We need a battery drone for survey, patrol and delivery crews who work out of a van and never have a runway. I'm thinking of a tailsitter: it stands on its tail, lifts off vertically, then tips over and flies on its wing. Span is 4 m. It has to carry 10 kg, including the camera pod we already buy (120 mm ball, 1.1 kg, 12 V, four M3 screws on a 50 mm circle). The rest is customers' gear or parcels, at least 8 litres, and that load can be split up. Crews want to cruise at 75 km/h for mapping and stay up five hours. Design the structure for 3.8 g.

For transport it must fit in 1,850 x 1,350 x 450 mm with the pod on. Two people should have it ready within ten minutes, with no loose parts to lose in the grass. They also lift it out by hand, so no more than 42 kg with batteries and pod but without the customer's load. The vans already have chargers for 12-cell lithium packs, 44.4 V, so stay with that.

We'd build about 60 a year. I want parts and labour under 14,000 euros each, without the pod, and we can't pay for big production tools. How it's made and who makes it is up to you.

# The design

**What five hours, 10 kg and a van ask for**

I size for 46 kg at take-off: 37 kg of aircraft with pod, plus 9 kg of load. That is 451 N in hover, and 1,715 N of lift at 3.8 g. Three cases rule the structure: that pull-up, full propeller thrust, and a landing on the tail.

Transport rules the shape. A 4 m wing must fit in 1,850 mm, and nothing may come loose.

**Wing behind, canard ahead**

The main wing sits at the rear, with a fixed canard of 1.25 m span near the nose. A tail behind the wing would stand between wing and ground. That lifts the centre of mass, so the aircraft topples sooner on the same feet. The canard also fits the packed width without folding.

Two propellers of 620 mm sit on the wing, 1,492 mm apart, and blow over the elevons, so the same surfaces steer in hover and in cruise. Four propellers of 438 mm would have the same disc area, but need twice the motors and controllers. The price aim decides for two. The cost is that one failed motor loses the aircraft in hover. It therefore needs a parachute, at some weight and price, and ground clear of people below the height at which that opens. Its room above the avionics and its way past the propellers are to be checked.

**Folding 4 m into 1.66 m**

Plug-in wing panels would be lighter, but they are loose parts. So the panels stay hinged on.

A single fold fails. Even at the full 1,850 mm, each outer wing would be 1,075 mm long with only 925 mm to the centreline, so it would have to cross under the belly and meet the other one. I fold each side twice, like a Z: at 820 mm from the centre, and 610 mm further out. Magnets hold the stack. The fin folds to port.

The propeller blades fold inboard too. A fixed propeller stands 620 mm high or reaches 2.1 m wide, and either breaks the limit.

All motors, servos and elevons lie inboard of the first fold, so no wire crosses a hinge.

**Carrying 250 N m across a hinge**

At 3.8 g an outer wing lifts 420 N. Taken at its middle, 0.59 m out, that is about 250 N m at the fold. The hinges lie under the wing, so lift pulls on them and presses the rib faces together above. Over roughly 35 mm, the pull is about 7 kN.

Two of the three hinges sit at the spars and take most of it. Their 7075 aluminium leaves are 6 mm thick, on M5 screws, with 11.5 mm of heel beyond the screw line. The other leaves have 5.5 mm of heel, which would pry harder at the screws. My worst estimate for one screw is 7.6 kN against 9.4 kN proof; a load test must confirm it.

A hook latch on the opposite face closes the fold, and a set screw in its tail locks it. At the outer fold the hinges lie on top, so there lift pulls on the hook alone: 50 N m over about 35 mm is 1.4 kN. Hook, pin and screws must be worked out for that, and loaded in the same test.

The main spar is a 24 x 16 mm carbon tube, with a 28 mm sleeve over the middle 1,020 mm. It works hardest at the sleeve's end: about 400 N m / 1,089 mm³ = 370 MPa.

**Hover: thrust, current and steering**

Each propeller gives 230 N at 6,400 rpm for 7.6 N m, and 307 N at 7,400 rpm for 10.8 N m. These are design values, to be measured on a stand before release. The direct-drive motor is rated 8.5 N m, 12 N m peak. Full thrust is 614 N, 1.36 times the weight. At 210 rpm/V the motor draws 167 A in hover and 237 A at full thrust; its controller is good for 200 A, and 300 A for short spells. Thrust passes through two sealed 10 x 22 mm bearings and a milled aluminium plate to the fold rib, and so to the spar.

The wash presses on an elevon with 226 N / 0.302 m² = 750 Pa. Even with all of its 519 x 110 mm in the wash, and the force 45 mm behind the hinge, the moment is about 1.9 N m, or 2.6 N m at full thrust. The servo gives 2 N m steadily and 5 N m at peak, through equal 25 mm arms.

**Where 9 kg can hang**

One store of 70 mm depth under the belly would have its middle about 129 mm below the thrust line. It would pull the centre of mass 25 mm off, and ask 11 N m of the elevons throughout hover, over a third of the 30 N m I estimate they have.

So the load becomes two stores of 4.5 kg in the wing roots, on beams whose soles lie 15 mm below the thrust line. Their middles are 50 mm down, the offset is 9 x 50 / 46 = 10 mm, and the trim is 4.4 N m. One store alone is balanced by about 8 N more and less thrust on the two propellers.

Two M5 screws hold each store, and loose ones would get lost in the grass. So two 3 mm aluminium strips come with the aircraft, one to be riveted inside the roof of each store, with the rivets beside the beam. The screws have waisted shanks that keep them captive in the strip's tapped holes, and knurled heads. Tightened by hand to 0.5 N m, each pulls with about 500 N. The store's middle lies 25 mm ahead of the front screw, which therefore bears 168 N x 125 / 100 = 210 N at 3.8 g; that they stay tight in flight is to be tested.

**Skins and frames at 60 a year**

Hand-laid carbon skins would be stiffer, but 26 skins and hatches per aircraft take too many hours for the price. I form them from polycarbonate sheet over simple half moulds that part at the mid-plane: 1.5 mm for fuselage, centre wing and canard, 1 mm for outer wings, fin and elevons. This asks for draft and no undercuts.

Such thin sheet buckles by itself, so polyurethane foam cores back the wings, canard, fin and elevons, and carbon tubes take the bending.

Bulkheads, floors, most ribs and the legs are routed phenolic laminate. The legs stand on rubber buffers, which must give 13 mm to hold a touchdown at 0.5 m/s to 4 g; that is to be tested. At 4 g each leg bears 900 N, 215 mm below the mid-plane, so its bonds to spars, bulkheads and shell take 194 N m. The same test must show that they hold, and that a touchdown with drift doesn't break the 10 mm plate sideways. Fold ribs, hinges, latches and motor mounts are milled aluminium. Frames, strips and brackets with curved faces are printed in PA12, which needs no tool. Motors, servos, controllers, blades, packs and, but for the power board, the avionics are bought.

**Packs and cables**

Two 12-cell packs of 44 Ah and 7 kg stand side by side close to the centre of mass: 2 x 44 x 44.4 = 3.9 kWh. They lift out for charging, and their plugs are the disconnect. Copper bars feed each motor through a main switch, which a stop button in the belly opens. Heavy leads run ahead of the main spar and servo leads behind it. A power board makes 12 V for the pod.

**Building and mending it**

Belly fittings, frames, spars and root ribs go into the lower shell first, then the upper shell closes over them. The wing's other ribs slide onto the spars; the harness, cores and skins follow. Outer wings and fin are built aside and hung last.

In service, a motor comes off with four screws from below, once its leads are freed at the controller. Servo and controller each drop out of a bay under the wing. The elevon's hinge rod draws out through the fold rib.

**Check against the brief**

The model below doesn't yet have the parachute, the captive latch screws and the stores' strips with their screws, and can't be released until they are in.

- Span 4 m: met, 2 x 2,000 mm.
- Payload 10 kg with pod: met, 9 kg + 1.1 kg. Room for 9 litres against 8: met.
- Packed size: met before the cradle, about 1,660 x 1,202 x 385 mm over latches, feet and pod, against 1,850 x 1,350 x 450. The feet are level with the camera ball, so they add no height.
- Mass without load: met before the parachute, 37 kg against 42. It has 4.8 kg left to it, and raises the 46 kg I size for. If it uses them all, take-off is at 51 kg, and hover asks about 8.4 N m of motors rated 8.5; motors and structure must be checked again at the new mass.
- 12-cell packs, 44.4 V, and the pod's screws and 12 V: met, with four M3 on a 50 mm circle, and 12 V x 2 A = 24 W for 15 W of pod and 4 W of radio.
- 3.8 g: to be tested, above all the spar at 370 MPa, the hinge screws, the outer folds' hooks and the bonds. By my estimate the screws have about a fifth in hand at 46 kg, but only a tenth at 51, where the spar has 410 MPa.
- Ready in ten minutes: to be tested. No loose parts: met for wings, fin and blades, which stay hinged on; open for the customer's load until its captive screws are in the model; missed for the latches: their set screws need a hex key, and come right out after 14 turns, where 7.5 free the hook. They need captive screws with a finger grip. How the thin tail of the hook can keep such a screw is to be worked out; its hold and its room in the folded stack are to be tested.
- 75 km/h: missed. On about 1.36 m² of wing and canard it needs a lift coefficient of 1.25; at 90 km/h, 0.87. I expect it to trim from about 90. A larger canard would eat the small stability margin. Wing and canard would have to grow together, to at least 1.36 x (90/75)² = 1.96 m², and get heavier; or can crews map at 90?
- Five hours: missed. At 90 km/h, 451 N x 25 m/s / 9.5 (my guess for glide and drive together) is 1.2 kW, so about three hours, with under two minutes of hover at 11 kW and nothing in reserve. Five would take at least 22 kg of packs, and the aircraft past 42 kg. Will three hours between pack changes do, or may it weigh more?
- 14,000 euros, and no big production tools: not costed, and the half moulds for the skins must be quoted too. Formed skins, routed plate, printed frames and two motors serve it; the parachute works against it.

Wind sets the depth of the legs, since the standing aircraft topples over them toward the belly. Sideways the tips of the open wings catch it, so the legs reach deeper, not wider. Level with the camera ball, the feet lie 203 mm from the centre of mass, which stands 423 mm high: it topples at about 26 degrees. With feet 82 mm less deep it would be 121 mm and 16 degrees, for 0.2 kg less. I estimate that a wind of 10 m/s pushes with 61 Pa x 1.2 x 0.56 m³ (area times height) = 41 N m. The shorter legs would hold 44 N m, with next to nothing in hand; these hold 74 N m, up to about 13 m/s.

Weak spots that stay open until you say whether crews can work with them: in wind or gusts above 10 m/s the standing aircraft must be held or tied down, and in any wind until a test confirms that estimate. The wings open only with the aircraft on its tail. The camera ball is unguarded, so it must travel in a cradle, which is still to be designed and has 65 mm of height left.

design.py (build123d, millimetres) builds the pieces and their assembly, and ends with product, the parts list, where each made piece names the folder of its shop programs. Its other words: bodies: what moves as one, the first standing still; joins: how the copies of a body hold; joints: a tree, each at 0 in the pose drawn; stops: copies that meet at the end of a range; loops: pins that close a linkage; springs: their two ends; cables: drawn only; order: each copy with the way it comes from, and how far; show: about six seconds of the product at work; yearly: how many are made in a year; spec: the ratings, loads, sizes and flows of such a product; drives: what moves each axis; tools: tool points with their payload; balances: it walks, flies, swims or balances. Part 1 of 4:

FILE: design.py
"""Folding canard tailsitter of 4 m span, in its transport state.

x runs along the span to port, y aft from the nose, z up. Nose, canard, wing chords and propeller shafts
lie in the mid-plane, where the moulds part. Airframe pieces are built about it, as they stand in flight.
"""
import math
from bisect import bisect
from functools import cache
from itertools import accumulate

from build123d import *


MID = 235                # height of the mid-plane over the camera ball's lowest point; it stands only on its tail, and travels in a cradle
UP, DOWN = 1, -1
PORT, STARBOARD = 1, -1
BOND = 0.15              # adhesive line
SHELL = 1.5
BEDDING = 0.1            # sealant under the fittings on the crown
SKIN = 1.0

# Fuselage, inside the skin: y, half width, half width with the wing blend, half width of the flat crown,
# height, depth, height of the blend above and below. Depths behind the wing's leading edge
FUSELAGE = [
    (75, 73, 73, 12, 55, 46, 20, 20), (120, 95, 95, 28, 73, 61, 20, 20), (165, 110, 110, 44, 84, 69, 20, 20),
    (200, 118, 118, 53, 88, 73, 20, 20), (235, 124, 124, 56, 92, 76, 20, 20), (270, 128, 128, 59, 96, 79, 20, 20),
    (305, 131, 131, 62, 100, 82, 20, 20), (400, 136, 136, 68, 104, 89, 20, 20), (480, 138, 138, 72, 105, 92, 20, 20),
    (560, 138, 138, 74, 105, 92, 24, 24), (640, 138, 139, 74, 105, 92, 28, 22), (690, 138, 147, 74, 104, 92, 26, 18),
    (730, 138, 165, 73, 103, 92, 22, 14), (765, 138, 200, 72, 102, 92, 19, 11), (787, 138, 248, 71, 101, 92, 17, 8),
    (815, 137, 288, 69, 99, 92, 20, 8), (860, 136, 304, 66, 95, 92, 25, 9), (895, 134, 308, 63, 91, 92, 26, 9),
    (930, 132, 308, 58, 87, 90, 26, 9), (965, 129, 302, 50, 83, 85, 25, 9), (1000, 125, 290, 40, 79, 78, 23, 9),
    (1050, 117, 256, 26, 64, 63, 20, 9), (1095, 107, 205, 16, 46, 47, 17, 10), (1125, 100, 160, 11, 35, 36, 15, 11),
    (1148, 90, 112, 8, 27, 28, 13, 12), (1168, 74, 76, 6, 20, 21, 12, 12)]
NOSE_ROWS = [(17.5, 0.05), (19.1, 0.15), (21.6, 0.25), (26.3, 0.38), (33.0, 0.52), (41.2, 0.65), (50.5, 0.77), (62.0, 0.89)]      # y, share of the first section
TAIL = 1188
SHOULDER = {UP: 2.1, DOWN: 2.25}     # fullness of the section
DRAFT = math.tan(math.radians(2))

# Lifting surfaces: station, leading edge, trailing edge, height above and below the chord
TRAILING = 1162
ROOT, FOLD, TIP_FOLD, TIP = 285, 820, 1430, 2000     # the wing skins part from the fuselage at ROOT
WING = [(ROOT, 788, TRAILING, 27, 12), (FOLD, 857, TRAILING, 22, 9.5)]
PANEL = [WING[1], (TIP_FOLD, 931, TRAILING, 17, 7.5)]                      # beyond its root
TIP_PANEL = [PANEL[1], (TIP, 992, TRAILING, 12.5, 5.5)]
CANARD_ROOT, CANARD_TIP = 215, 626                   # the canard's halves are bonded on beyond their fillets
CANARD = [(CANARD_ROOT, 295, 466, 19, 5.5), (CANARD_TIP, 339, 466, 14.5, 4.5)]      # 4% of camber lift the nose
CANARD_FILLET = [(108, 205, 560, 68, 58), (120, 228, 540, 53, 43), (130, 250, 520, 40, 30), (142, 268, 499, 30, 19), (160, 282, 480, 23, 11), (185, 290, 470, 20, 7)]
FIN_FOLD, FIN_TIP, FIN_TRAILING = 110, 550, 1190
FIN = [(FIN_FOLD, 991, FIN_TRAILING, 10.5, 10.5), (FIN_TIP, 1032, FIN_TRAILING, 8.5, 8.5)]
FLANGE = 11              # of the fold ribs
SPIGOT, BOSS_WALL, SOCKET_BASE, SOCKET_PLAY, LEAD_IN = 5, 2.8, 8, 0.25, 0.5
# Depth of the spars' sockets; at the limit load of 3.8 g the wing fold carries 250 N m and the tip fold 50, with under 10 MPa on any bond
SOCKETS_DEEP = {"wing": 80, "panel root": 80, "panel end": 40, "tip": 60, "stub": 40, "fin": 40}
STUB = [(4, 968, FIN_TRAILING, 24, 24), (35, 974, FIN_TRAILING, 18, 18), (65, 981, FIN_TRAILING, 13.5, 13.5), (FIN_FOLD - FLANGE - BOND, 989, FIN_TRAILING, 11, 11)]
ROOT_END = 1066          # trailing edge of the wing root beside the elevon
# Tail corner: y, middle, half width, height, depth
CORNER = [(975, 226, 26, 10, 4), (1015, 224, 46, 17, 8), (1055, 220, 56, 17, 14), (1095, 216, 55, 14, 19), (1138, 213, 47, 10, 20)]
CORNER_END = 1150
# Nacelle: y, half width, height, depth
MOTOR_X, NACELLE_FRONT, NACELLE_R = 746, 762, 39
NACELLE = [*((y, NACELLE_R, NACELLE_R, NACELLE_R) for y in (750, 790, 826)), (842, 40, 37.5, 38), (854, 40.5, 34.5, 34), (866, 41, 31.5, 24), (885, 38, 27, 13), (910, 29, 23, 8), (935, 14, 13, 5)]

# Folds: hinge side, height of the hinge line, hinges, latch, height of its land, angle when stowed
WING_FOLD = dict(side=DOWN, line=14.5, hinges=(946, 1020, 1108), latch=975, land=23, angle=178)
OUTER_FOLD = dict(side=UP, line=22, hinges=(975, 1085), latch=1032, land=8, angle=181.18)
FIN_HINGE = dict(side=DOWN, line=15.5, hinges=(1020, 1078), latch=1120, land=9.5, angle=100)
PIN_TIGHT, PIN_FREE = -0.02, 0.03    # holes for dowels are reamed so much over the dowel
HINGE_PIN, LATCH_PIN, KNOB_PIN, HUB_PIN = 3, 4, 3, 4
FOLD_PIN = (4, 40)       # a plain dowel, tight in the fork
# Hinge leaves: length along the pin, tongue, side gap, knuckle, pin hole, back and face of the plate, reach, relief, screw line, screw pitch, inside corner, screw and its countersink
FOLD_LEAF = dict(long=44, tongue=18, gap=0.8, knuckle=9, pin=FOLD_PIN[0], back=4.6, face=0.2, reach=18.5, relief=6.5, line=13, pitch=30, corner=2.1, screw=4, sink=9)
CSK_5 = 11.2
# The two hinges at the spars carry the wing fold: their leaves are thicker, and a long heel keeps them from prying at their screws
SPAR_LEAF, SPAR_HINGES = dict(FOLD_LEAF, back=6.2, reach=24, line=12.5, screw=5, sink=CSK_5), WING_FOLD["hinges"][:2]
HATCH_LEAF = dict(long=22, tongue=10, gap=0.1, knuckle=6, pin=HINGE_PIN, back=3.2, face=0.7, reach=30, relief=4.8, line=20, pitch=12, corner=1.6)
HATCH_OPEN = 110
KNUCKLE_ROOM, HEEL = 4.7, 9.5
# Magnets hold the stowed panels three times over: their size, and station and y in the panel for each fold
MAGNET, BUMPER = (20, 8), (10, 3)
WING_CATCH, TIP_CATCH = (1196, 948), (900, 1044)
CLEAR = {3: 3.4, 4: 4.5, 5: 5.5}     # clearance holes
CUTTER = 1.6                         # inside corners left by a 3 mm cutter
# Fold latch, measured from the fold line and from its land
LATCH_LONG, LATCH_WIDE, LATCH_FLOOR, LATCH_EAR, LATCH_PITCH = 64, 40, 1.5, 4, 31
LATCH_CHEEKS = (9.5, 7)              # their height at the pivot and at the tail
HOOK_WIDE, HOOK_PIVOT, HOOK_LIFT, KEEPER_BAR = 20, (22, 5.5), 10, (5, 7.2)
HOOK_BITE = 3.3          # level with the pivot, so that the load does not lift the hook
KEEPER_FLOOR = 3.4       # under the hook's tooth, it ties the keeper's bar to both ears
HOOK_DRAW = (0.3, 1.3)   # the tooth's lead-in draws the fold tight by so much over so much of the bite
LOCK_AT, LOCK_SCREW, LOCK_TURNS = 52, (5, 10, 0.8), (7.5, 14)      # a set screw in the tail drives the hook home and locks it; turns to free the hook, and to take it out
HOOK_SPRING, HOOK_SPRING_SEATS = 42, (1, 8.5)
# Hatches: front edge, rear edge, half width in front and behind, hinge position
HATCHES = {"Front": (236, 546, 92, 107, 41), "Rear": (601, 948, 108, 108, 62)}
HATCH_CORNER, HATCH_GAP, FRAME_LIP = 28, 0.5, 9
BOLT_HEIGHT, BOLT_D, BOLT_TRAVEL, BOLT_KNOB, BOLT_ENDS, BOLT_BORE_END, BOLT_PITCH = 5, 6, 9, 14, (-13, 26), 48, 21
BACKING = 4

# Spars, carbon tube: y, z, outside, bore; at 3.8 g none has more than 370 MPa
MAIN_SPAR, REAR_SPAR, CANARD_SPAR = (946, 6.3, 24, 16), (1022, 5, 12, 10), (372, 5, 12, 8)
SLEEVE, SLEEVE_END, REAR_SPAR_END = (*MAIN_SPAR[:2], 28, 24.1), 510, 372
PANEL_SPARS, TIP_SPAR, FIN_SPAR = [(y, 4.5, 18, 12) for y in (975, 1020)], (1032, 3.5, 12, 8), (1049, 0, 12, 8)
SPAR_PLAY, POST_HOLE = 0.1, 20
RIB, PLATE, HEAVY = 2, 3, 6
WING_RIB, TIP_RIB, FIN_RIB, CANARD_RIB = 688, 1930, 485, 578                         # they close the foam cores
CORE_DRAFT, CORE_TAIL = 1, 14                                                        # a core ends so far ahead of the trailing edge
WEB_Y = 1036
BULKHEADS = {"nose": 200, "middle": 572, "spar": 928, "tail": 1060}                  # front faces
PAYLOAD_FLOOR, PACK_FLOOR, TRAY_Z = -63, -76, -23
LEG_X, LEG_THICK, LEG_END, LEG_DEPTH, LEG_TANG = 160, 10, 1182, 227, (24, 22)      # so deep, the feet are level with the camera ball
PAD, PAD_D = 36, (40, 32)            # rubber under each leg: it gives 13 at a touchdown of 0.5 m/s, which is 4 g
SHOE = (20, 8, 16, 2)                # rubber over a trailing edge: width, height, lap, cheek
# Payload beams, one in each wing root, between fuselage and propeller: station, middle and pitch of 2 x M5, and the sole that the store is screwed to
RACK_X, RACK_Y, RACK_PITCH, RACK_SOLE = 265, 870, 100, -15
BEAM_WIDE, BEAM_DEEP, BEAM_TOE, BEAM_ROUND, BEAM_FILLET = 14, 13, 10, 3, 6.5
STORE, STORE_Y, STORE_KG = (150, 430, 70), 795, 4.5      # each store's room under its sole, abreast of the centre of mass, and its load
BEARERS, BEARER = (725, 865), (124, 10)                                              # under the pack floor
LEG_SLOT = (919, 1112)
POST_FOOT = -30
CABLE_HOLES = {"power": (864, 908), "signal": 886, "servo": 985, "motor": (878, 887, 896)}
CABLE_Z, CABLE_SLOT = 5, 14
LANE_X, LANE = 109, (92, 26)                                                         # cable windows in the middle bulkhead

# Elevon and its linkage
ELEVON_Y, ELEVON_Z, ELEVON_NOSE, COVE, ELEVON_THROW, ELEVON_RIB = 1052, 4.4, 9.5, 1045, 30, 4
ELEVON_ENDS = (ROOT + 4, FOLD - FLANGE - 1)
HINGE_ROD, ROD_GRIP, ROD_LOCK = 4, (10, 4), 7        # a counterbore lets pliers draw the rod; depth of its set screw from the fold
SET_SCREW = (4, 12)
SERVO_Y, ARM_X, ARM, ARM_THICK, BALL_WIDE = 990, 444, 25, 4, 6
SERVO_HOLES = [(y, z) for y in (-14, 34) for z in (-5, 5)]       # standard servo, 40 x 20 with holes 48 x 10
SERVO_FLANGE = (-14, -11.5)
# Bays under the wing: middle, opening, window, screw pattern, seat
SERVO_BAY = dict(at=(420, 998), opening=(92, 66), window=(68, 60), screws=(80, 46), seat=-7)
ESC_BAY = dict(at=(585, 901), opening=(180, 50), window=(156, 46), screws=(167, 32), seat=-6.5)
COVER = 3
ESC, ESC_PLUG, SERVO_PLUG = (76, 44, 19), (14, 36, 12), (9, 12, 8)      # plugged in, each passes its window with room for the leads to bend
SUPPLY, PHASES, ESC_PITCH = -1, 1, 11        # the controller's inboard and outboard end, each with a key of its own; pitch of its contacts

# Propeller drive, measured forward from the nacelle's mouth
MOTOR_D, MOTOR_ENDS, STATOR = 70, (6, -84), (60, 66)     # hover asks 20 kPa of its air gap
SHAFT_D, MOTOR_BOSS, MOTOR_CIRCLE = 10, (12, 2), 40      # motor base, 4 x M5 on 40
RING_LONG, RING_LIP, RING_BORE = 14, 2, 73
MOTOR_PLATE, TONGUE, TONGUE_END = (40, 6), (-4, 8), 920  # side and thickness; underside and top of its tongue
SHELF_FRONT, TONGUE_SCREWS, TONGUE_Y, KEY_HOLE = 892, (16, 14), 906, 12      # the tongue is screwed under a shelf of the fold rib
OUTLET, OUTLET_Y, OUTLET_PITCH = (36, 13), 858, 17       # three slots under the nacelle let the cooling air out
HUB_BACK, YOKE, BLADE_ROOT, WASHER, WAVE, HUB_PLATE, HUB_BLOCK = 17, 5, 11, 1.6, 0.7, 5, 24
SHOULDER_D, SHOULDER_LONG, BLADE_BORE = 8, 25, 8.2   # ISO 7379 shoulder screw, for a pull of 7 kN
BLADE_PLANE = HUB_BACK + YOKE + WASHER + BLADE_ROOT / 2
HUB_FRONT = BLADE_PLANE + BLADE_ROOT / 2 + WASHER + WAVE
PIVOT, EYE, SPINNER_D, SPINNER_LONG = 40, 26, 38, 25
BLADE_TILT = 2           # the stowed blades point this far above the span
BLADE_CAMBER = 0.045     # for 230 N at 6400 rpm and 7.6 N m, and 307 N at 7400 rpm and 10.8 N m
# Blade: distance from the pivot, chord, thickness, pitch angle
BLADE = [(7, 21, 10.4, 0), (22, 27, 10.4, 4), (45, 52, 8.5, 20), (75, 63, 7.5, 24), (110, 60, 6, 19), (160, 50, 5, 14), (210, 37, 4, 11), (250, 24, 3, 10), (270, 13, 2.4, 9)]

# Camera pod
POD_Y, POD_Z, BALL_D, POD_NECK, POD_HOLE, POD_CIRCLE = 450, -175, 120, 72, 80, 50
DAMPER, DAMPER_SQUARE, STUD, FLOOR_NUT = 12, 96, 6, (4.2, 5.6, 1.5)
POD_TOP = PAYLOAD_FLOOR + DAMPER
LENSES = [(-11, -12, 30), (17, -8, 18), (8, 14, 14)]     # zoom, thermal, range finder: x, z, diameter
# Packs and electrics
PACK, PACK_SOCKET, STRAPS, STRAP = (92, 306, 150), 24, (700, 840), (25, 1.5)
PACK_HANDLE, PACK_STOP, STRAP_TAIL = (100, 25, 18), (170, 10, 20), 120
BAR, BAR_Z, BAR_FEED, BAR_PACK = (148, 20, 3), {"Plus": 12, "Minus": -36}, 62, {"Plus": 30, "Minus": 16}
BAR_SCREW, CARRIER, CARRIER_Z, BAR_WALL, COVER_HIGH, COVER_POSTS = 39, (156, 88, 9), -10, 1.6, 16, [(46, -12), (-46, -12)]
MAIN_SWITCH, MAIN_POST, MAIN_SCREWS, SPRING_WASHER = (44, 40, 20), 12, 30, 1.2
FUSE_HOLDER, FUSE_AT = (30, 12, 12), (BAR_FEED, 42)
STOP_AT, PITOT_AT, OUTLET_AT = (-20, 310), (35, 270), (22, 540)      # in the belly: stop button, airspeed probe, payload socket
BUSHES = {STOP_AT: 16, PITOT_AT: 8, OUTLET_AT: 12}
TRAY, TRAY_Y, TRAY_POSTS = (176, 148), 459, (156, 128)
BOARD, BOARD_Y, BOARD_HOLES, BOARD_LIFT, BOARD_THICK, BOARD_CORNER = (136, 84), 487, (126, 74), 10, 1.6, 3
AUTOPILOT_AT, AUTOPILOT_HOLES, RADIO_AT, RADIO_HOLES = (0, 414), (60, 30), (-56, 421), (18, 30)
REGULATOR, REGULATOR_AT, REGULATOR_HOLES = (50, 24, 12), (28, 500), (40, 0)
SOCKETS = {"supply": (0, 35), "regulator port": (44, 35), "regulator starboard": (-44, 35), "servo port": (61, 16), "esc port": (61, -6),
           "servo starboard": (-61, 16), "esc starboard": (-61, -6), "payload": (22, 35),
           "autopilot": (-6, -36), "backup": (-28, -36), "radio": (-46, -36), "pod": (26, -36), "arming": (46, -36)}


# ---------------------------------------------------------------- moulded surfaces

def between(rows, station):
    """The row at a station on a straight taper."""
    a, b = rows[0], rows[-1]
    return tuple(u + (v - u) * (station - a[0]) / (b[0] - a[0]) for u, v in zip(a, b))


def even(rows, count):
    """Rows at even steps, on curves that pass through the given ones and never overshoot them."""
    steps = [math.hypot(b[0] - a[0], max(abs(v - u) for u, v in zip(a[1:], b[1:]))) for a, b in zip(rows, rows[1:])]
    rates = [[(v - u) / h for u, v in zip(a, b)] for a, b, h in zip(rows, rows[1:], steps)]
    slopes = [rates[0], *([2 * p * q / (p + q) if p * q > 0 else 0 for p, q in zip(a, b)] for a, b in zip(rates, rates[1:])), rates[-1]]
    run, out = [0, *accumulate(steps)], []
    for i in range(count):
        s = run[-1] * i / (count - 1)
        k = min(bisect(run, s), len(steps)) - 1
        t, h = (s - run[k]) / steps[k], steps[k]
        out.append(tuple((1 + 2 * t) * (1 - t) ** 2 * a + t * (1 - t) ** 2 * h * p + t * t * (3 - 2 * t) * b + t * t * (t - 1) * h * q
                         for a, b, p, q in zip(rows[k], rows[k + 1], slopes[k], slopes[k + 1])))
    return out


def dome(row, tip, sizes):
    """Rows that close a body from a row to its tip, which keeps some draft; sizes are the columns that shrink."""
    turns = [math.radians(a) for a in (15, 30, 45, 58, 69, 79, 87)]
    return [(row[0] + (tip - row[0]) * (0.8 * math.sin(t) + 0.2 * (1 - math.cos(t))), *(v * math.cos(t) if k in sizes else v for k, v in enumerate(row) if k)) for t in turns]


def grown(arches, by):
    """Arches, which stand on the mid-plane at both ends, moved outward square to their surface."""
    def way(points, k):
        return sum(((b - a).normalized() for a, b in zip(points[max(k - 1, 0):k + 1], points[max(k, 1):k + 2])), Vector())
    columns, out = list(zip(*arches)), []
    for i, arch in enumerate(arches):
        normals = [way(columns[j], i).cross(way(arch, j)).normalized() for j in range(len(arch))]
        for j in (0, -1):
            normals[j] = Vector(normals[j].X, normals[j].Y, 0).normalized()
        out.append([p + n * by for p, n in zip(arch, normals)])
    return out


def half_body(arches, by, side, breaks=()):
    """The solid under a row of arches, grown outward, standing on the bond line; breaks are the points where an arch's curve is pieced."""
    along = 0 if abs(arches[0][0].X - arches[0][-1].X) < 1e-6 else 1
    rings, wires = grown(arches, by), []
    for ring in (rings[0], rings[-1]):
        station = tuple(ring[len(ring) // 2])[along]
        ring[:] = [Vector(station, p.Y, p.Z) if along == 0 else Vector(p.X, station, p.Z) for p in ring]
    for ring in rings:
        ring = [Vector(p.X, p.Y, side * (p.Z + BOND / 2 * math.exp(-abs(p.Z)))) for p in ring]
        cuts = [0, *breaks, len(ring) - 1]
        wires.append(Wire([*(curve(ring[a:b + 1]) for a, b in zip(cuts, cuts[1:])), Edge.make_line(ring[-1], ring[0])]))
    faces = Solid.make_loft(wires).faces().sort_by(lambda face: abs(face.position_at(0.5, 0.5).Z - side * BOND / 2))
    return Solid(Shell([Face(faces[0].outer_wire()), *faces[1:]]))


def thickness(s):
    """The four-digit NACA thickness at a fraction of the chord, 1 at its greatest."""
    return 2.969 * math.sqrt(s) - 1.26 * s - 3.516 * s ** 2 + 2.843 * s ** 3 - 1.036 * s ** 4


FOIL = 18                # points along an airfoil's half


def airfoil(row, side, wall, end=None):
    """Half of the section inside the skin; its trailing edge is round, at end if the section is cut short."""
    x, leading, trailing, high = *row[:3], row[3 if side == UP else 4]
    front, chord, high = leading + wall, trailing - leading - 2 * wall - 0.5, max(high - wall, 0.5)
    reach = (end - wall - 8 - front) / chord if end else 1
    spots = [reach * (0.98 * (k / FOIL) ** 2 + 0.02 * k / FOIL) * (1 + 0.6 * (k / FOIL) * (1 - k / FOIL)) for k in range(FOIL + 1)]
    arch = [Vector(x, front + chord * s, high * thickness(s) + 0.5 * s) for s in spots]
    last, deep = arch[-1], 8 if end else 0.5
    return arch + [Vector(x, last.Y + deep * math.sin(t), last.Z * math.cos(t)) for t in (math.pi / 8 * k for k in (1, 2, 3, 4))]


def round_tip(row, before, wall, corner=5):
    """Rows that round a surface off inside its last station; corner is the radius of its trailing corner."""
    rows, turns = [], [math.radians(angle) for angle in (0, 17, 34, 50, 64, 75)]
    for t in turns:
        inside = corner * (math.sin(turns[-1]) - math.sin(t))
        x, leading, trailing, high, low = between([before, row], row[0] - wall - inside)
        left = (1 - max(math.sin(turns[-1]) - inside / min(corner, 12), 0) ** 2) ** 0.5
        rows.append((x, leading + 5 * (1 - left), trailing - corner * (1 - math.cos(t)), wall + (high - wall) * left, wall + (low - wall) * left))
    return rows


def closing(rows, wall, corner):
    """Rows of a straight taper whose steps shorten toward its round tip."""
    tip = round_tip(rows[-1], rows[0], wall, corner)
    step, stations = corner * 0.45, [tip[0][0]]
    while stations[0] - 1.6 * step > rows[0][0]:
        stations.insert(0, stations[0] - step)
        step = min(step * 1.4, 45)
    return [rows[0], *(between(rows, x) for x in stations[:-1]), *tip]


@cache
def surface(rows, side, by, wall=SKIN, corner=0):
    """One half of a tapered wing panel, grown from the inside of its skin; it runs on past open ends."""
    first, last = between(rows, rows[0][0] - 12 + by), between(rows, rows[-1][0] + 12 - by)
    stations = closing([first, rows[-1]], wall, corner) if corner else [first, last]
    return half_body([airfoil(r, side, wall) for r in stations], by, side, (FOIL,))


def spaced(points, count):
    """Points along a fine line, closer where it turns."""
    legs = [b - a for a, b in zip(points, points[1:])]
    size = sum(leg.length for leg in legs) / 200
    run = [0, *accumulate(b.length + size * a.get_angle(b) * 0.8 for a, b in zip([legs[0], *legs], legs))]
    spots = [(bisect(run, s := run[-1] * k / count) - 1, s) for k in range(1, count)]
    return [points[0], *(points[i] + legs[i] * ((s - run[i]) / (run[i + 1] - run[i])) for i, s in spots), points[-1]]


FLANK = 16               # points up the fuselage's flank


@cache
def fuselage_arches(side):
    first, last = FUSELAGE[0], FUSELAGE[-1]
    nose = [(y, *(v * share for v in first[1:])) for y, share in NOSE_ROWS]
    arches = []
    for y, half, wide, crown, high, low, above, below in even([*nose, *FUSELAGE, *dome(last, TAIL, range(1, 8))], 84):
        high, blend, power = (high, above, 2 / SHOULDER[UP]) if side == UP else (low, below, 2 / SHOULDER[DOWN])
        line = []
        for k in range(121):
            t = math.pi / 2 * (1 - math.cos(math.pi * k / 120)) / 2
            z = high * math.sin(t) ** power
            shelf = (wide - half) * (1 - (z / high) ** 2) / (1 + (z / blend) ** 2.8)
            line.append(Vector(crown + (half - crown - DRAFT * z) * abs(math.cos(t)) ** power + shelf, y, z))
        flank = spaced(line, FLANK)
        arches.append(flank + [Vector(-p.X, y, p.Z) for p in flank[::-1]])
    return arches


@cache
def fuselage(side, by):
    """The fuselage with its wing blend, grown from the inside of its skin."""
    return half_body(fuselage_arches(side), by, side, (FLANK, FLANK + 1))


@cache
def canard_root(side, by):
    rows = even([*CANARD_FILLET, CANARD[0], between(CANARD, CANARD_ROOT + 40 - by)], 18)
    return half_body([airfoil(r, side, SHELL) for r in rows], by, side, (FOIL,))


@cache
def wing_root(side, by):
    rows = [between(WING, x) for x in (100 + 2 * by, ROOT + 50 - by)]
    return half_body([airfoil(r, side, SHELL, ROOT_END) for r in rows], by, side, (FOIL,))


def oval(x, y, half, high, power, draft):
    line = [Vector(x + (half - draft * high * math.sin(t) ** (2 / power)) * math.copysign(abs(math.cos(t)) ** (2 / power), math.cos(t)), y, high * math.sin(t) ** (2 / power))
            for t in (math.pi * k / 160 for k in range(160))]
    return spaced([*line, Vector(x - half, y, 0)], 20)


@cache
def tail_corner(side, by):
    end = [(y, x, half - (CORNER[-1][3] - high), high, low) for y, x, half, high, low in dome(CORNER[-1], CORNER_END, (3, 4))]
    return half_body([oval(x, y, half, high if side == UP else low, 3.2, DRAFT) for y, x, half, high, low in even([*CORNER, *end], 36)], by, side)


@cache
def nacelle(side, by):
    rows = even([(NACELLE[0][0] + by, *NACELLE[0][1:]), *NACELLE[1:]], 26)
    return half_body([oval(MOTOR_X, y, half - SHELL, (high if side == UP else low) - SHELL, 2, 0) for y, half, high, low in rows], by, side)


def slab(x0, x1, y0=0, y1=1300):
    """The room inside a skin's trim lines."""
    return Solid.make_box(x1 - x0, y1 - y0, 200, Plane((x0, y0, -100)))


@cache
def hull(side, by):
    """Fuselage, wing roots, tail corners and canard fillets as one body on one side of the mid-plane."""
    with BuildPart() as body:
        add(fuselage(side, by))
        for limb in (wing_root(side, by), tail_corner(side, by), canard_root(side, by)):
            add([limb, limb.mirror(Plane.YZ)])
    return body.part


@cache
def centre_wing(side, by):
    with BuildPart() as body:
        add(surface(tuple(WING), side, by, SHELL))
        add(nacelle(side, by))
    return body.part


def flat_points(arches, by, side):
    """The middle one of three arches, grown, as points in its own plane."""
    along_span = abs(arches[1][0].X - arches[1][-1].X) < 1e-6
    return [(p.Y if along_span else p.X, side * p.Z) for p in grown(arches, by)[1]]


def foil_points(rows, station, side, wall, by, end=None):
    return flat_points([airfoil(between(rows, station + d), side, wall, end) for d in (-1, 0, 1)], by, side)


def curve(points):
    return Edge.make_spline([Vector(*p) for p in points], parameters=list(range(len(points)))) if len(points) > 2 else Edge.make_line(*points)


def foil_face(rows, station, wall, by, end=None):
    """A wing section as a flat face: chord along X, thickness along Y."""
    halves = [foil_points(rows, station, side, wall, by, end) for side in (UP, DOWN)]
    halves[1][0], halves[1][-1] = halves[0][0], halves[0][-1]
    return upright(Wire([curve(part) for half in halves for part in (half[:FOIL + 1], half[FOIL:])]))


def upright(wire):
    face = Face(wire)
    return face if face.normal_at().Z > 0 else -face


def room_at(rows, station, wall, y):
    """Top and bottom inside a wing's skins."""
    x, leading, trailing, high, low = between(rows, station)
    s = (y - leading - wall) / (trailing - leading - 2 * wall - 0.5)
    return (high - wall) * thickness(s) + 0.5 * s, -(low - wall) * thickness(s) - 0.5 * s


def fuselage_arch(side, y):
    arches = fuselage_arches(side)
    k = bisect([arch[0].Y for arch in arches], y)
    t = (y - arches[k - 1][0].Y) / (arches[k][0].Y - arches[k - 1][0].Y)
    return [p + (q - p) * t for p, q in zip(arches[k - 1], arches[k])]


def fuselage_face(y):
    """The room inside the fuselage at a station, less the bond line."""
    halves = [flat_points([fuselage_arch(side, y + d) for d in (-1, 0, 1)], -0.7 * BOND, side) for side in (UP, DOWN)]
    halves[1][0], halves[1][-1] = halves[0][0], halves[0][-1]
    return upright(Wire([curve(part) for half in halves for part in (half[:FLANK + 1], half[FLANK:FLANK + 2], half[FLANK + 1:])]))


def belly_half_width(y, z):
    flank = fuselage_arch(DOWN, y)[:FLANK + 1]
    k = bisect([p.Z for p in flank], -z)
    return flank[k - 1].X + (flank[k].X - flank[k - 1].X) * (-z - flank[k - 1].Z) / (flank[k].Z - flank[k - 1].Z)


def crown(y, x=0):
    """The plane on which fittings stand on the flat crown: X to port, Y aft, Z outward."""
    fore, here, aft = (fuselage_arch(UP, y + d)[FLANK].Z for d in (-15, 0, 15))
    normal = Vector(0, fore - aft, 30).normalized()
    return Plane((x, y, here + (SHELL + BEDDING) / normal.Z), x_dir=(1, 0, 0), z_dir=normal)


def belly(x, y):
    """The place of a fitting under the flat belly, with Z outward."""
    fore, here, aft = (fuselage_arch(DOWN, y + d)[FLANK].Z for d in (-15, 0, 15))
    normal = Vector(0, fore - aft, -30).normalized()
    return Plane((x, y, (SHELL + BEDDING) / normal.Z - here), x_dir=(1, 0, 0), z_dir=normal).location


def corners(pattern, at=(0, 0)):
    return [(at[0] + u * pattern[0] / 2, at[1] + v * pattern[1] / 2) for u in (1, -1) for v in (1, -1)]


def on_skin(rows, side, station, y, by, hand=PORT):
    """The place at a distance outside the inner face of a panel's skin, with Z outward."""
    def spot(x, y):
        return Vector(hand * x, y, room_at(rows, x, SKIN, y)[side == DOWN])
    normal = (spot(station + 1, y) - spot(station - 1, y)).cross(spot(station, y + 1) - spot(station, y - 1)).normalized() * side * hand
    return Plane(spot(station, y) + normal * by, z_dir=normal).location


def stowed(place, fold, station, hand):
    """Where a folded panel lies."""
    line = Pos(hand * station, 0, fold["side"] * fold["line"])
    return place * line * Rot(0, -fold["side"] * hand * fold["angle"], 0) * line.inverse()


def handed(part, hand):
    """The piece itself for port, its mirror image for starboard."""
    return part if hand == PORT else mirror(part, Plane.YZ)


# ---------------------------------------------------------------- shells and skins

def hatch_outline(name, grow):
    front, rear, narrow, wide, _ = HATCHES[name]
    with BuildSketch() as outline:
        Polygon((-narrow - grow, front - grow), (narrow + grow, front - grow), (wide + grow, rear + grow), (-wide - grow, rear + grow), align=None)
        fillet(outline.vertices(), HATCH_CORNER + grow)
    return outline.sketch


def hatch_prism(name, grow):
    return Solid.extrude(Pos(0, 0, 30) * hatch_outline(name, grow).face(), (0, 0, 100))


def crown_screws():
    """Places on the crown of all screws of hatch hinges and bolts: (hatch, on the hatch itself, place)."""
    out = []
    for name, (front, rear, _, _, hinge_x) in HATCHES.items():
        for way in (1, -1):
            out += [(name, way > 0, crown(front, x).location * Pos(v * HATCH_LEAF["pitch"] / 2, way * HATCH_LEAF["line"])) for x in (hinge_x, -hinge_x) for v in (1, -1)]
            out += [(name, way < 0, crown(rear).location * Pos(v * BOLT_PITCH / 2, way * HATCH_LEAF["line"])) for v in (1, -1)]
    return out


def bare_shell(side):
    with BuildPart() as shell:
        add(hull(side, SHELL))
        add(hull(side, 0), mode=Mode.SUBTRACT)
        with Locations(*((hand * (x - BOND / 2 + 100), y) for x, y in ((ROOT, 950), (CANARD_ROOT, 400)) for hand in (PORT, STARBOARD))):
            Box(200, 500, 200, mode=Mode.SUBTRACT)
    return shell.part


@cache
def make_upper_shell():
    with BuildPart() as shell:
        add(bare_shell(UP))
        add([hatch_prism(name, HATCH_GAP) for name in HATCHES], mode=Mode.SUBTRACT)
        with Locations(*(place for _, on_hatch, place in crown_screws() if not on_hatch)):
            Cylinder(CLEAR[3] / 2, 10, mode=Mode.SUBTRACT)
        with Locations((0, FIN_SPAR[0], 60)):        # for the fin post
            Cylinder(POST_HOLE / 2, 40, mode=Mode.SUBTRACT)
    return shell.part


def belly_holes():
    return [(belly(*at), d + 0.25) for at, d in BUSHES.items()]


BEAM_EYE = SLEEVE[2] / 2 + BOSS_WALL
BEAM_ENDS = (RACK_Y - RACK_PITCH / 2 - BEAM_TOE, SLEEVE[0] + BEAM_EYE)


def beam_slot(hand):
    """A payload beam's sole stands out through it; adhesive fills its round ends"""
    return Pos(hand * RACK_X, sum(BEAM_ENDS) / 2) * RectangleRounded(BEAM_WIDE + 2 * BOND, BEAM_ENDS[1] - BEAM_ENDS[0] + 7, 3.5, mode=Mode.PRIVATE)


@cache
def make_lower_shell():
    slots = [beam_slot(hand) for hand in (PORT, STARBOARD)]
    with BuildPart() as shell:
        add(bare_shell(DOWN))
        with BuildSketch():
            with Locations((0, POD_Y)):
                Circle(POD_HOLE / 2)
            with Locations(*((hand * LEG_X, sum(LEG_SLOT) / 2) for hand in (PORT, STARBOARD))):
                SlotOverall(LEG_SLOT[1] - LEG_SLOT[0], LEG_THICK + 2 * BOND, rotation=90)
            add(slots)
        extrude(amount=-120, mode=Mode.SUBTRACT)
        for place, d in belly_holes():
            with Locations(place):
                Cylinder(d / 2, 10, mode=Mode.SUBTRACT)
    return shell.part


# Joining strips lap the shells' seam from inside, and locate the upper shell on the lower: their inner edges, x and y
STRIP_LAP, STRIP_BOND = 12, 0.2
STRIPS = {
    "nose": ([(-114, 199.85), (-104, 160), (-82, 105), (-56, 65), (-27, 41), (0, 35), (27, 41), (56, 65), (82, 105), (104, 160), (114, 199.85)], [(140, 199.85), (140, 25), (-140, 25), (-140, 199.85)]),
    "tail": ([(-152, 1115), (-110, 1138), (-72, 1159), (-38, 1173), (0, 1177), (38, 1173), (72, 1159), (110, 1138), (152, 1115)], [(152, 1185), (-152, 1185)]),
    "canard front": ([(114, 203.15), (121, 240), (132, 268), (152, 290), (180, 302), (211.85, 307)], [(211.85, 203.15)]),
    "canard rear": ([(211.85, 440), (180, 441), (152, 450), (137, 472), (133, 505), (134, 540), (134, 571.85)], [(211.85, 571.85)]),
    "wing": ([(134, 575.15), (134, 630), (140, 685), (157, 735), (185, 770), (230, 793), (281.85, 801)], [(281.85, 575.15)]),}


@cache
def make_strip(name, hand=PORT):
    if hand == STARBOARD:
        return handed(make_strip(name), hand)
    (edge, outside), lap = STRIPS[name], STRIP_LAP / 2 if name == "tail" else STRIP_LAP
    with BuildSketch() as plan:
        with BuildLine():
            Spline(*edge)
            Polyline(edge[-1], *outside, edge[0])
        make_face()
    band = Solid.extrude(Pos(0, 0, -lap) * plan.sketch.face(), (0, 0, 2 * lap))
    upper, lower = ((hull(side, -STRIP_BOND) & band).solid() for side in (UP, DOWN))
    seam = Solid.extrude(upper.faces().filter_by(Plane.XY).sort_by(Axis.Z)[0], (0, 0, -BOND))
    with BuildPart() as strip:
        add(upper.fuse(seam, lower, tol=BOND / 5))
    return strip.part


@cache
def make_hatch(name):
    with BuildPart() as hatch:
        add(fuselage(UP, SHELL) & hatch_prism(name, -HATCH_GAP))
        add(fuselage(UP, 0), mode=Mode.SUBTRACT)
        with Locations(*(place for hatch_name, on_hatch, place in crown_screws() if on_hatch and hatch_name == name)):
            Cylinder(CLEAR[3] / 2, 10, mode=Mode.SUBTRACT)
    return hatch.part


SEAL = 2                 # room for 3 mm foam tape under a hatch


@cache
def make_hatch_frame(name):
    """Bonded under the opening's edge, with a rebate for the seal"""
    with BuildPart() as frame:
        add(fuselage(UP, -BOND) & hatch_prism(name, FRAME_LIP))
        add(hatch_prism(name, -FRAME_LIP), mode=Mode.SUBTRACT)
        add(fuselage(UP, -SEAL - 5), mode=Mode.SUBTRACT)
        add(hatch_prism(name, 0) - fuselage(UP, -SEAL), mode=Mode.SUBTRACT)
    return frame.part


@cache
def make_hatch_seal(name):
    with BuildPart() as seal:
        add(fuselage(UP, 0) & hatch_prism(name, -2))
        add(hatch_prism(name, 1 - FRAME_LIP), mode=Mode.SUBTRACT)
        add(fuselage(UP, -SEAL), mode=Mode.SUBTRACT)
    return seal.part


def bay_outline(bay, size):
    return Pos(*bay["at"]) * RectangleRounded(*size, 4, mode=Mode.PRIVATE)


def belly_openings():
    outlets = [Pos(MOTOR_X + k * OUTLET_PITCH, OUTLET_Y) * SlotOverall(*OUTLET, rotation=90, mode=Mode.PRIVATE) for k in (-1, 0, 1)]
    return {"servo bay": [bay_outline(SERVO_BAY, SERVO_BAY["opening"])], "controller bay": [bay_outline(ESC_BAY, ESC_BAY["opening"])], "air outlets": outlets,
            "holes for the motor's screws": [Pos(p) * Circle(KEY_HOLE / 2, mode=Mode.PRIVATE) for p in corners(TONGUE_SCREWS, (MOTOR_X, TONGUE_Y))]}


@cache
def make_wing_skin(side, hand):
    if hand == STARBOARD:
        return handed(make_wing_skin(side, PORT), hand)
    openings = [outline for group in belly_openings().values() for outline in group]
    with BuildPart() as skin:
        add(centre_wing(side, SHELL) & slab(ROOT + BOND / 2, FOLD - FLANGE - BOND, NACELLE_FRONT + BOND, COVE))
        add(centre_wing(side, 0), mode=Mode.SUBTRACT)
        if side == DOWN:
            extrude(Sketch() + openings, amount=-45, mode=Mode.SUBTRACT)
    return skin.part


# Rows, wall, radius of the tip's trailing corner, gap at the root
SURFACES = {"panel": (tuple(PANEL), SKIN, 0, FLANGE + BOND), "tip": (tuple(TIP_PANEL), SKIN, 30, FLANGE + BOND),
            "fin": (tuple(FIN), SKIN, 40, FLANGE + BOND), "canard": (tuple(CANARD), SHELL, 10, BOND / 2)}


@cache
def make_skin(name, side, hand=PORT):
    if hand == STARBOARD:
        return handed(make_skin(name, side), hand)
    rows, wall, corner, gap = SURFACES[name]
    with BuildPart() as skin:
        add(surface(rows, side, wall, wall, corner) & slab(rows[0][0] + gap, rows[1][0] + (5 if corner else -gap)))
        add(surface(rows, side, 0, wall, corner), mode=Mode.SUBTRACT)
    return skin.part


ELEVON_CHORD = math.hypot(TRAILING - ELEVON_Y, ELEVON_Z)
ELEVON_SET = math.degrees(math.atan2(ELEVON_Z, TRAILING - ELEVON_Y))


def elevon_section(by, chord=ELEVON_CHORD - 1.5):
    """About the hinge line, chord along X, grown from the inside of the skin."""
    slope = (ELEVON_NOSE - 1.5) / (ELEVON_CHORD - 1.5)
    nose, across = ELEVON_NOSE - SKIN + by, math.sqrt(1 - slope ** 2)
    tail = nose - slope * chord
    with BuildSketch() as section:
        with BuildLine():
            ThreePointArc((nose * slope, nose * across), (-nose, 0), (nose * slope, -nose * across))
            ThreePointArc((chord + tail * slope, tail * across), (chord + tail, 0), (chord + tail * slope, -tail * across))
            for way in (1, -1):
                Line((nose * slope, way * nose * across), (chord + tail * slope, way * tail * across))
        make_face()
    return section.sketch


@cache
def make_elevon_skin():
    outside, inside = (Plane.YZ * elevon_section(by) for by in (SKIN, 0))
    with BuildPart() as skin:
        extrude(outside, amount=(ELEVON_ENDS[1] - ELEVON_ENDS[0]) / 2, both=True)
        extrude(inside, amount=FOLD, both=True, mode=Mode.SUBTRACT)
        split(bisect_by=Plane.XY.offset(BOND / 2))
    return skin.part


@cache
def make_fin_stub():
    """Printed, since the shell can't be drawn so deep and narrow"""
    rows = even(STUB, 7)
    outside, inside = ([Rot(0, -90, 0) * Plane.YZ.offset(r[0]).location * foil_face([r, (r[0] + 1, *r[1:])], r[0], SHELL, by, end) for r in rows]
                       for by, end in ((SHELL, None), (0, 1160)))
    with BuildPart() as stub:
        loft(outside)
        loft(inside, mode=Mode.SUBTRACT)
        add(fuselage(UP, SHELL + BOND), mode=Mode.SUBTRACT)
    return stub.part


# ---------------------------------------------------------------- ribs, frames and spars

def hole_for(spar):
    return Pos(*spar[:2]) * Circle((spar[2] + SPAR_PLAY) / 2, mode=Mode.PRIVATE)


def power_slot(station):
    """Middle and length of the slot for the motor's cables in a wing rib."""
    front, rear = CABLE_HOLES["power"] if station == ROOT else CABLE_HOLES["motor"][::2]
    return (front + rear) / 2, rear - front + CABLE_SLOT


@cache
def make_wing_rib(station):
    """The root rib joins the wing skins to the fuselage and carries the elevon's hinge rod."""
    root, thick = station == ROOT, HEAVY if station == ROOT else RIB
    section = foil_face(WING, station + thick / 2, SHELL, -BOND, ROOT_END)
    with BuildPart() as rib:
        with BuildSketch():
            add(section)
            if root:
                add([hole_for(spar) for spar in (SLEEVE, REAR_SPAR, (ELEVON_Y, ELEVON_Z, HINGE_ROD))], mode=Mode.SUBTRACT)
                with Locations((CABLE_HOLES["servo"], CABLE_Z)):
                    SlotOverall(40, 15, mode=Mode.SUBTRACT)
            else:
                add(hole_for(MAIN_SPAR), mode=Mode.SUBTRACT)
                with Locations((WEB_Y - BOND + 50, 0)):
                    Rectangle(100, 60, mode=Mode.SUBTRACT)
            with Locations((power_slot(station)[0], CABLE_Z)):
                SlotOverall(power_slot(station)[1], CABLE_SLOT, mode=Mode.SUBTRACT)
        extrude(amount=thick / 2, both=True)
    return rib.part


@cache
def make_rib(name, station):
    """Those of fin and tip run back to the rubber shoe, and take the ground's push to the spar."""
    rows, wall, *_ = SURFACES[name]
    spar, thick = SPARS[name][0], RIB if station == CANARD_RIB else HEAVY
    section = foil_face(rows, station + thick / 2, wall, -BOND)
    with BuildPart() as rib:
        with BuildSketch():
            add(section)
            add(hole_for(spar), mode=Mode.SUBTRACT)
            with Locations((rows[0][2], 0)):
                Rectangle(2 * (CORE_TAIL if name == "canard" else SHOE[2] / 2), 60, mode=Mode.SUBTRACT)
        extrude(amount=thick / 2, both=True)
    return rib.part


# Foam cores carry the skins all over, so that they cannot buckle, lap their seams and set the ribs' stations: the faces that each lies between
SPARS = {"wing": [MAIN_SPAR], "panel": PANEL_SPARS, "tip": [TIP_SPAR], "fin": [FIN_SPAR], "canard": [CANARD_SPAR]}
CORES = {"wing": (ROOT + HEAVY / 2, WING_RIB - RIB / 2), "panel": (FOLD + FLANGE + SPIGOT, TIP_FOLD - FLANGE - SPIGOT),
         "tip": (TIP_FOLD + FLANGE + SPIGOT, TIP_RIB - HEAVY / 2), "fin": (FIN_FOLD + FLANGE + SPIGOT, FIN_RIB - HEAVY / 2),
         "canard": (CANARD_ROOT + HEAVY / 2, CANARD_RIB - RIB / 2)}
CORE_DEEP, FIN_SLOT, ELEVON_CORE = 14, 300, 92      # below the lowest point of any core; station; chord


def core_pocket(x0, x1, y0, y1, top):
    """Open below, with draft."""
    with BuildPart() as pocket:
        with BuildSketch(Plane.XY.offset(top)), Locations(((x0 + x1) / 2, (y0 + y1) / 2)):
            RectangleRounded(x1 - x0, y1 - y0, 2)
        extrude(amount=-top - CORE_DEEP, taper=-CORE_DRAFT)
    return pocket.part

def core_groove(spar, x0, x1):
    """The core is laid over its spar from above."""
    y, z, r = spar[0], spar[1], spar[2] / 2 + BOND
    wide = r + (z + CORE_DEEP) * math.tan(math.radians(CORE_DRAFT))
    ends = core_pocket(x0, x1, y - 30, y + 30, 30)
    with BuildPart() as groove:
        with BuildSketch(Plane.YZ.offset(x0 - 2)):
            with BuildLine():
                ThreePointArc((y - r, z), (y, z + r), (y + r, z))
                Polyline((y + r, z), (y + wide, -CORE_DEEP), (y - wide, -CORE_DEEP), (y - r, z))
            make_face()
        extrude(amount=x1 - x0 + 4)
        add(ends, mode=Mode.INTERSECT)
    return groove.part


def core_rooms(name):
    """Grooves for spars and cables, and pockets for sockets, magnets and bays."""
    (x0, x1), spars = CORES[name], SPARS[name]
    rooms = [core_groove(spar, x0 - 5, x1 + 5) for spar in spars]
    front, rear = (spar[0] + v * (spar[2] / 2 + BOSS_WALL + 1) for spar, v in ((spars[0], -1), (spars[-1], 1)))
    if name in ("tip", "fin"):
        rooms.append(core_pocket(x0 - 5, x0 + boss_long(name) + 1, front, rear, 30))
    if name == "fin":        # open where the fin is too thin to roof its spar
        rooms.append(core_pocket(FIN_SLOT, x1 + 5, front + BOSS_WALL + 1, rear - BOSS_WALL - 1, 30))
    if name == "panel":
        r = MAGNET[0] / 2 + 1.5
        rooms += [core_pocket(x0 - 5, TIP_CATCH[0] + r, front, TIP_CATCH[1] + r, 30), core_pocket(x1 - boss_long("panel end") - 1, x1 + 5, front, rear, 30),
                  core_pocket(WING_CATCH[0] - r, WING_CATCH[0] + r, WING_CATCH[1] - r, WING_CATCH[1] + r, 4)]
    if name == "wing":
        rooms += [core_groove(SLEEVE, x0 - 5, SLEEVE_END + 1), core_groove(REAR_SPAR, x0 - 5, REAR_SPAR_END + 20)]
        for bay, top in ((SERVO_BAY, 15), (ESC_BAY, CABLE_Z + 9)):
            (x, y), (long, wide) = bay["at"], bay["window"]
            rooms += [core_pocket(x - long / 2, x + long / 2, y - wide / 2, y + wide / 2, top),
                      core_pocket(x - long / 2 - 20, min(x + long / 2 + 20, x1 - 1) + 5 * (bay is ESC_BAY), y - wide / 2 - 10, y + wide / 2 + 10, 0.5)]
        rooms += [core_pocket(x0 - 5, ESC_BAY["at"][0], CABLE_HOLES["power"][0] - 10, CABLE_HOLES["power"][1] + 10, CABLE_Z + 9),
                  core_pocket(ESC_BAY["at"][0] + 10, x1 + 5, CABLE_HOLES["motor"][0] - 10, CABLE_HOLES["power"][1] + 10, CABLE_Z + 9),
                  core_pocket(x0 - 5, SERVO_BAY["at"][0], CABLE_HOLES["servo"] - 15, CABLE_HOLES["servo"] + 20, CABLE_Z + 4)]
    return rooms


@cache
def core_blank(name):
    """The room inside the skins, less the bond line; its ends have draft from the mid-plane."""
    (x0, x1), (rows, wall) = CORES[name], (WING, SHELL) if name == "wing" else SURFACES[name][:2]
    sections = [Plane.YZ.offset(x) * foil_face(rows, x, wall, -BOND) for x in (x0 - 1, x1 + 1)]
    end = WEB_Y - BOND if name == "wing" else rows[0][2] - CORE_TAIL
    with BuildPart() as blank:
        with BuildSketch(), Locations(((x0 + x1) / 2, end - 200)):
            Rectangle(x1 - x0 - 2 * BOND, 400)
        extrude(amount=30, both=True, taper=CORE_DRAFT)
        loft(sections, ruled=True, mode=Mode.INTERSECT)
    return blank.part


@cache
def make_core(name, hand=PORT):
    """Rigid polyurethane foam."""
    if hand == STARBOARD:
        return handed(make_core(name), hand)
    blank, rooms = core_blank(name), core_rooms(name)
    with BuildPart() as core:
        add(blank)
        for room in rooms:
            add(room, mode=Mode.SUBTRACT)
    return core.part


@cache
def make_elevon_core():
    section = elevon_section(-BOND, ELEVON_CORE)
    with BuildPart() as core:
        with BuildSketch(Plane.YZ):
            add(section)
            Circle(HINGE_ROD / 2 + 0.5, mode=Mode.SUBTRACT)
        extrude(amount=(ELEVON_ENDS[1] - ELEVON_ENDS[0]) / 2 - ELEVON_RIB + 0.5, both=True)
    return core.part


@cache
def make_rear_web():
    ends = (ROOT + HEAVY / 2 + BOND, FOLD - FLANGE - SPIGOT - BOND)
    (top0, bottom0), (top1, bottom1) = (room_at(WING, x, SHELL, WEB_Y + RIB) for x in ends)
    with BuildPart() as web:
        with BuildSketch():
            Polygon((ends[0], bottom0 + BOND), (ends[1], bottom1 + BOND), (ends[1], top1 - BOND), (ends[0], top0 - BOND), align=None)
        extrude(amount=RIB / 2, both=True)
    return web.part


@cache
def make_elevon_rib():
    section = elevon_section(-BOND, 92)
    with BuildPart() as rib:
        with BuildSketch():
            add(section)
            Circle((HINGE_ROD + SPAR_PLAY) / 2, mode=Mode.SUBTRACT)
        extrude(amount=ELEVON_RIB / 2, both=True)
    return rib.part


GNSS_PITCH, GNSS_WEDGE = 40, (60, 42)


@cache
def make_receiver_bracket():
    """On the nose bulkhead, it turns the antenna half way between nose and crown, to see the sky in hover and in cruise."""
    wide, side = GNSS_WEDGE
    with BuildPart() as bracket:
        for across, inset, mode in ((wide, 0, Mode.ADD), (wide - 2 * PLATE, PLATE * math.sqrt(2), Mode.SUBTRACT)):
            with BuildSketch(Plane.YZ):
                Polygon((-side / 2, 0), (side / 2 - inset, 0), (-side / 2, side - inset), align=None)
            extrude(amount=across / 2, both=True, mode=mode)
        with Locations(receiver_seat()), GridLocations(GNSS_PITCH, 0, 2, 1):
            Hole(CLEAR[3] / 2, PLATE)
    return bracket.part


def receiver_seat():
    return Pos(0, 0, GNSS_WEDGE[1] / 2) * Rot(-45, 0, 0)


MAIN_AT = [(hand * BAR_FEED, BAR_Z["Plus"]) for hand in (PORT, STARBOARD)]


def main_switch_holes():
    return [Pos(x, z + v * MAIN_SCREWS / 2) * Circle(CLEAR[3] / 2 if v else MAIN_POST / 2 + 0.3, mode=Mode.PRIVATE) for x, z in MAIN_AT for v in (-1, 0, 1)]


@cache
def make_bulkhead(name):
    section = fuselage_face(BULKHEADS[name] + (0 if name == "nose" else PLATE))
    with BuildPart() as bulkhead:
        with BuildSketch():
            add(section)
            Rectangle(2 * (LEG_X - LEG_THICK / 2 - BOND), 300, mode=Mode.INTERSECT)
            if name == "nose":
                with Locations((0, -28)):
                    RectangleRounded(120, 44, 15, mode=Mode.SUBTRACT)
                with Locations((68, 28), (-68, 28)):
                    Circle(22, mode=Mode.SUBTRACT)
            if name == "middle":     # it carries the bus bars and the main switches
                with Locations((0, 110)):
                    RectangleRounded(170, 120, 12, mode=Mode.SUBTRACT)
                with Locations((LANE_X, 0), (-LANE_X, 0)):
                    SlotOverall(*LANE, rotation=90, mode=Mode.SUBTRACT)
                add(main_switch_holes(), mode=Mode.SUBTRACT)
            if name == "spar":       # the packs stand on it when the aircraft is upright
                with Locations((0, 95)):
                    Rectangle(400, 100, mode=Mode.SUBTRACT)
                with Locations((112, 28), (-112, 28)):
                    Circle(8, mode=Mode.SUBTRACT)
                with Locations((47, -36), (-47, -36)):
                    Circle(22, mode=Mode.SUBTRACT)
            if name == "tail":
                with Locations((58, 0), (-58, 0)):
                    Circle(28, mode=Mode.SUBTRACT)
        extrude(amount=PLATE)
    return bulkhead.part


def floor_outline(front, rear, top):
    stations = [front + (rear - front) * k / 6 for k in range(7)]
    edge = [(belly_half_width(y, top - PLATE) - BOND, y) for y in stations]
    return Polygon(*edge, *((-x, y) for x, y in edge[::-1]), align=None, mode=Mode.PRIVATE)


DAMPERS, POSTS = corners((DAMPER_SQUARE,) * 2, (0, POD_Y)), corners(TRAY_POSTS, (0, TRAY_Y))
POD_SCREWS = corners((POD_CIRCLE * math.sqrt(0.5),) * 2, (0, POD_Y))
REGULATOR_SCREWS = [(hand * REGULATOR_AT[0] + v * REGULATOR_HOLES[0] / 2, REGULATOR_AT[1]) for hand in (1, -1) for v in (1, -1)]
STRAP_X = PACK[0] + 1 + STRAP[1] / 2


@cache
def make_payload_floor():
    outline = floor_outline(BULKHEADS["nose"] + PLATE + BOND, BULKHEADS["middle"] - BOND, PAYLOAD_FLOOR)
    with BuildPart() as floor:
        with BuildSketch():
            add(outline)
            with Locations((0, POD_Y)):
                Circle(POD_HOLE / 2, mode=Mode.SUBTRACT)
            with Locations(*DAMPERS, *POSTS):
                Circle(FLOOR_NUT[0] / 2, mode=Mode.SUBTRACT)
            with Locations((0, 300)):
                RectangleRounded(140, 150, 30, mode=Mode.SUBTRACT)
            with Locations(OUTLET_AT):
                Circle(8, mode=Mode.SUBTRACT)
        extrude(amount=PLATE)
    return floor.part


@cache
def make_pack_floor():
    outline = floor_outline(BULKHEADS["middle"] + PLATE + BOND, BULKHEADS["spar"] - BOND, PACK_FLOOR)
    with BuildPart() as floor:
        with BuildSketch():
            add(outline)
            with Locations(*((hand * STRAP_X, y) for hand in (1, -1) for y in STRAPS)):
                SlotOverall(STRAP[0] + 6, 4, rotation=90, mode=Mode.SUBTRACT)
        extrude(amount=PLATE)
    return floor.part


@cache
def make_pack_stop():
    """It keeps the packs from sliding forward."""
    with BuildPart() as stop:
        with BuildSketch():
            RectangleRounded(PACK_STOP[0], PACK_STOP[2], 2)
        extrude(amount=PACK_STOP[1])
    return stop.part


BEARER_HIGH = round(FUSELAGE[10][5] + PACK_FLOOR - PLATE - 2 * BOND, 1)


@cache
def make_floor_bearer():
    """Bonded on edge between belly and pack floor."""
    with BuildPart() as bearer:
        with BuildSketch():
            Rectangle(BEARER[0], BEARER_HIGH, align=(Align.CENTER, Align.MAX))
        extrude(amount=BEARER[1] / 2, both=True)
    return bearer.part


@cache
def make_payload_beam():
    """Its eye is bonded on the main spar's sleeve, and its arm runs forward under the motor's cables; X aft, Y up."""
    (front, rear), (y, z) = BEAM_ENDS, SLEEVE[:2]
    eye, top = y - BEAM_EYE, RACK_SOLE + BEAM_DEEP
    with BuildPart() as beam:
        with BuildSketch() as outline:
            with BuildLine():
                Polyline((eye, z), (eye, top), (front, top), (front, RACK_SOLE), (rear, RACK_SOLE), (rear, z))
                ThreePointArc((rear, z), (y, z + BEAM_EYE), (eye, z))
            make_face()
            fillet(outline.vertices().sort_by_distance((eye, top, 0))[0], BEAM_FILLET)
            fillet(outline.vertices().filter_by(lambda v: v.X == front or v.Y == RACK_SOLE), BEAM_ROUND)
        extrude(amount=BEAM_WIDE / 2, both=True)
        with Locations(*(Plane((y, z, v * BEAM_WIDE / 2), z_dir=(0, 0, v)) for v in (1, -1))):
            bore = (SLEEVE[2] + SOCKET_PLAY) / 2
            CounterSinkHole(bore, bore + LEAD_IN, BEAM_WIDE, 90)
        with Locations(Plane((RACK_Y, RACK_SOLE, 0), x_dir=(1, 0, 0), z_dir=(0, -1, 0))), GridLocations(RACK_PITCH, 0, 2, 1):
            Hole(2.5, BEAM_DEEP)     # M5
    return beam.part


@cache
def make_pod_plate():
    with BuildPart() as plate:
        with BuildSketch():
            with Locations((0, POD_Y)):
                RectangleRounded(DAMPER_SQUARE + 16, DAMPER_SQUARE + 16, 8)
                Circle(12, mode=Mode.SUBTRACT)
            with Locations(*DAMPERS, *POD_SCREWS):
                Circle(CLEAR[3] / 2, mode=Mode.SUBTRACT)
        extrude(amount=PLATE)
    return plate.part


@cache
def make_tray():
    with BuildPart() as tray:
        with BuildSketch():
            with Locations((0, TRAY_Y)):
                RectangleRounded(*TRAY, 10)
            with Locations(*POSTS, *corners(BOARD_HOLES, (0, BOARD_Y)), *corners(AUTOPILOT_HOLES, AUTOPILOT_AT), *corners(RADIO_HOLES, RADIO_AT)):
                Circle(CLEAR[3] / 2, mode=Mode.SUBTRACT)
            with Locations(*REGULATOR_SCREWS):
                Circle(CLEAR[3] / 2, mode=Mode.SUBTRACT)
            with Locations((74, 440)):       # for the pod's lead
                Circle(7, mode=Mode.SUBTRACT)
        extrude(amount=RIB)
    return tray.part


@cache
def make_leg():
    """Both spars pass through it; with the fin's tip the two legs are the three feet."""
    neck, top = LEG_END - LEG_TANG[1] - 4, LEG_TANG[0] - LEG_DEPTH
    with BuildPart() as leg:
        with BuildSketch() as outline:
            Polygon((LEG_SLOT[0] + 6, 23), (LEG_SLOT[0] + 6, -30), (1020, -46), (neck - 22, -LEG_DEPTH), (LEG_END, -LEG_DEPTH),
                    (LEG_END, top), (neck, top), (neck, -91), (1064, 16), align=None)
            fillet(outline.vertices().filter_by(lambda v: v.X < LEG_END and v.Y != top), 6)
            fillet(outline.vertices().filter_by(lambda v: v.X == neck and v.Y == top), 3)
            add([hole_for(SLEEVE), hole_for(REAR_SPAR)], mode=Mode.SUBTRACT)
            with Locations((CABLE_HOLES["servo"], CABLE_Z)):
                Circle(8, mode=Mode.SUBTRACT)
            with Locations((1096, -66)):
                SlotOverall(84, 18, rotation=-45, mode=Mode.SUBTRACT)
        extrude(amount=LEG_THICK / 2, both=True)
    return leg.part


@cache
def make_foot_pad():
    """A rubber buffer, pushed over the leg's end at Z = 0."""
    with BuildPart() as pad:
        with BuildSketch(Plane.XZ) as half:
            Polygon((0, -LEG_TANG[1]), (PAD_D[0] / 2, -LEG_TANG[1]), (PAD_D[1] / 2, PAD), (0, PAD), align=None)
            fillet(half.vertices().group_by(Axis.Y)[-1].sort_by(Axis.X)[-1], 6)
        revolve(axis=Axis.Z)
        with BuildSketch():
            Rectangle(LEG_TANG[0] + BOND, LEG_THICK + BOND)
        extrude(amount=-LEG_TANG[1], taper=-0.6, mode=Mode.SUBTRACT)
    return pad.part


@cache
def make_shoe(name, station):
    """It straddles a trailing edge over the rib: chord along X, span along Z."""
    rows, (wide, high, lap, cheek) = SURFACES[name][0], SHOE
    edge = rows[0][2]
    (top0, bottom0), (top1, bottom1) = (room_at(rows, station - wide / 2, SKIN, y) for y in (edge - lap, edge - 1.5))
    gap = SKIN + BOND
    with BuildPart() as shoe:
        with BuildSketch() as outline:
            Polygon((edge - lap, top0 + gap + cheek), (edge - lap, bottom0 - gap - cheek), (edge + high, bottom0 - gap - cheek), (edge + high, top0 + gap + cheek), align=None)
            fillet(outline.vertices().group_by(Axis.X)[-1], 3)
            Polygon((edge - lap, top0 + gap), (edge - lap, bottom0 - gap), (edge + BOND, bottom1 - gap), (edge + BOND, top1 + gap), align=None, mode=Mode.SUBTRACT)
        extrude(amount=wide / 2, both=True)
    return shoe.part


@cache
def make_post_socket():
    with BuildPart() as socket:
        with BuildSketch():
            with Locations((0, BULKHEADS["tail"] - BOND - FIN_SPAR[0] - 1.5)):
                Rectangle(44, 3)
            Circle(FIN_SPAR[2] / 2 + 3.5)
        extrude(amount=74)
        with Locations((0, 0, 74)):
            Hole((FIN_SPAR[2] + 0.3) / 2, 70)
    return socket.part


@cache
def make_tube(spar, long):
    with BuildPart() as tube:
        with BuildSketch():
            Circle(spar[2] / 2)
            if spar[3]:
                Circle(spar[3] / 2, mode=Mode.SUBTRACT)
        extrude(amount=long)
    return tube.part
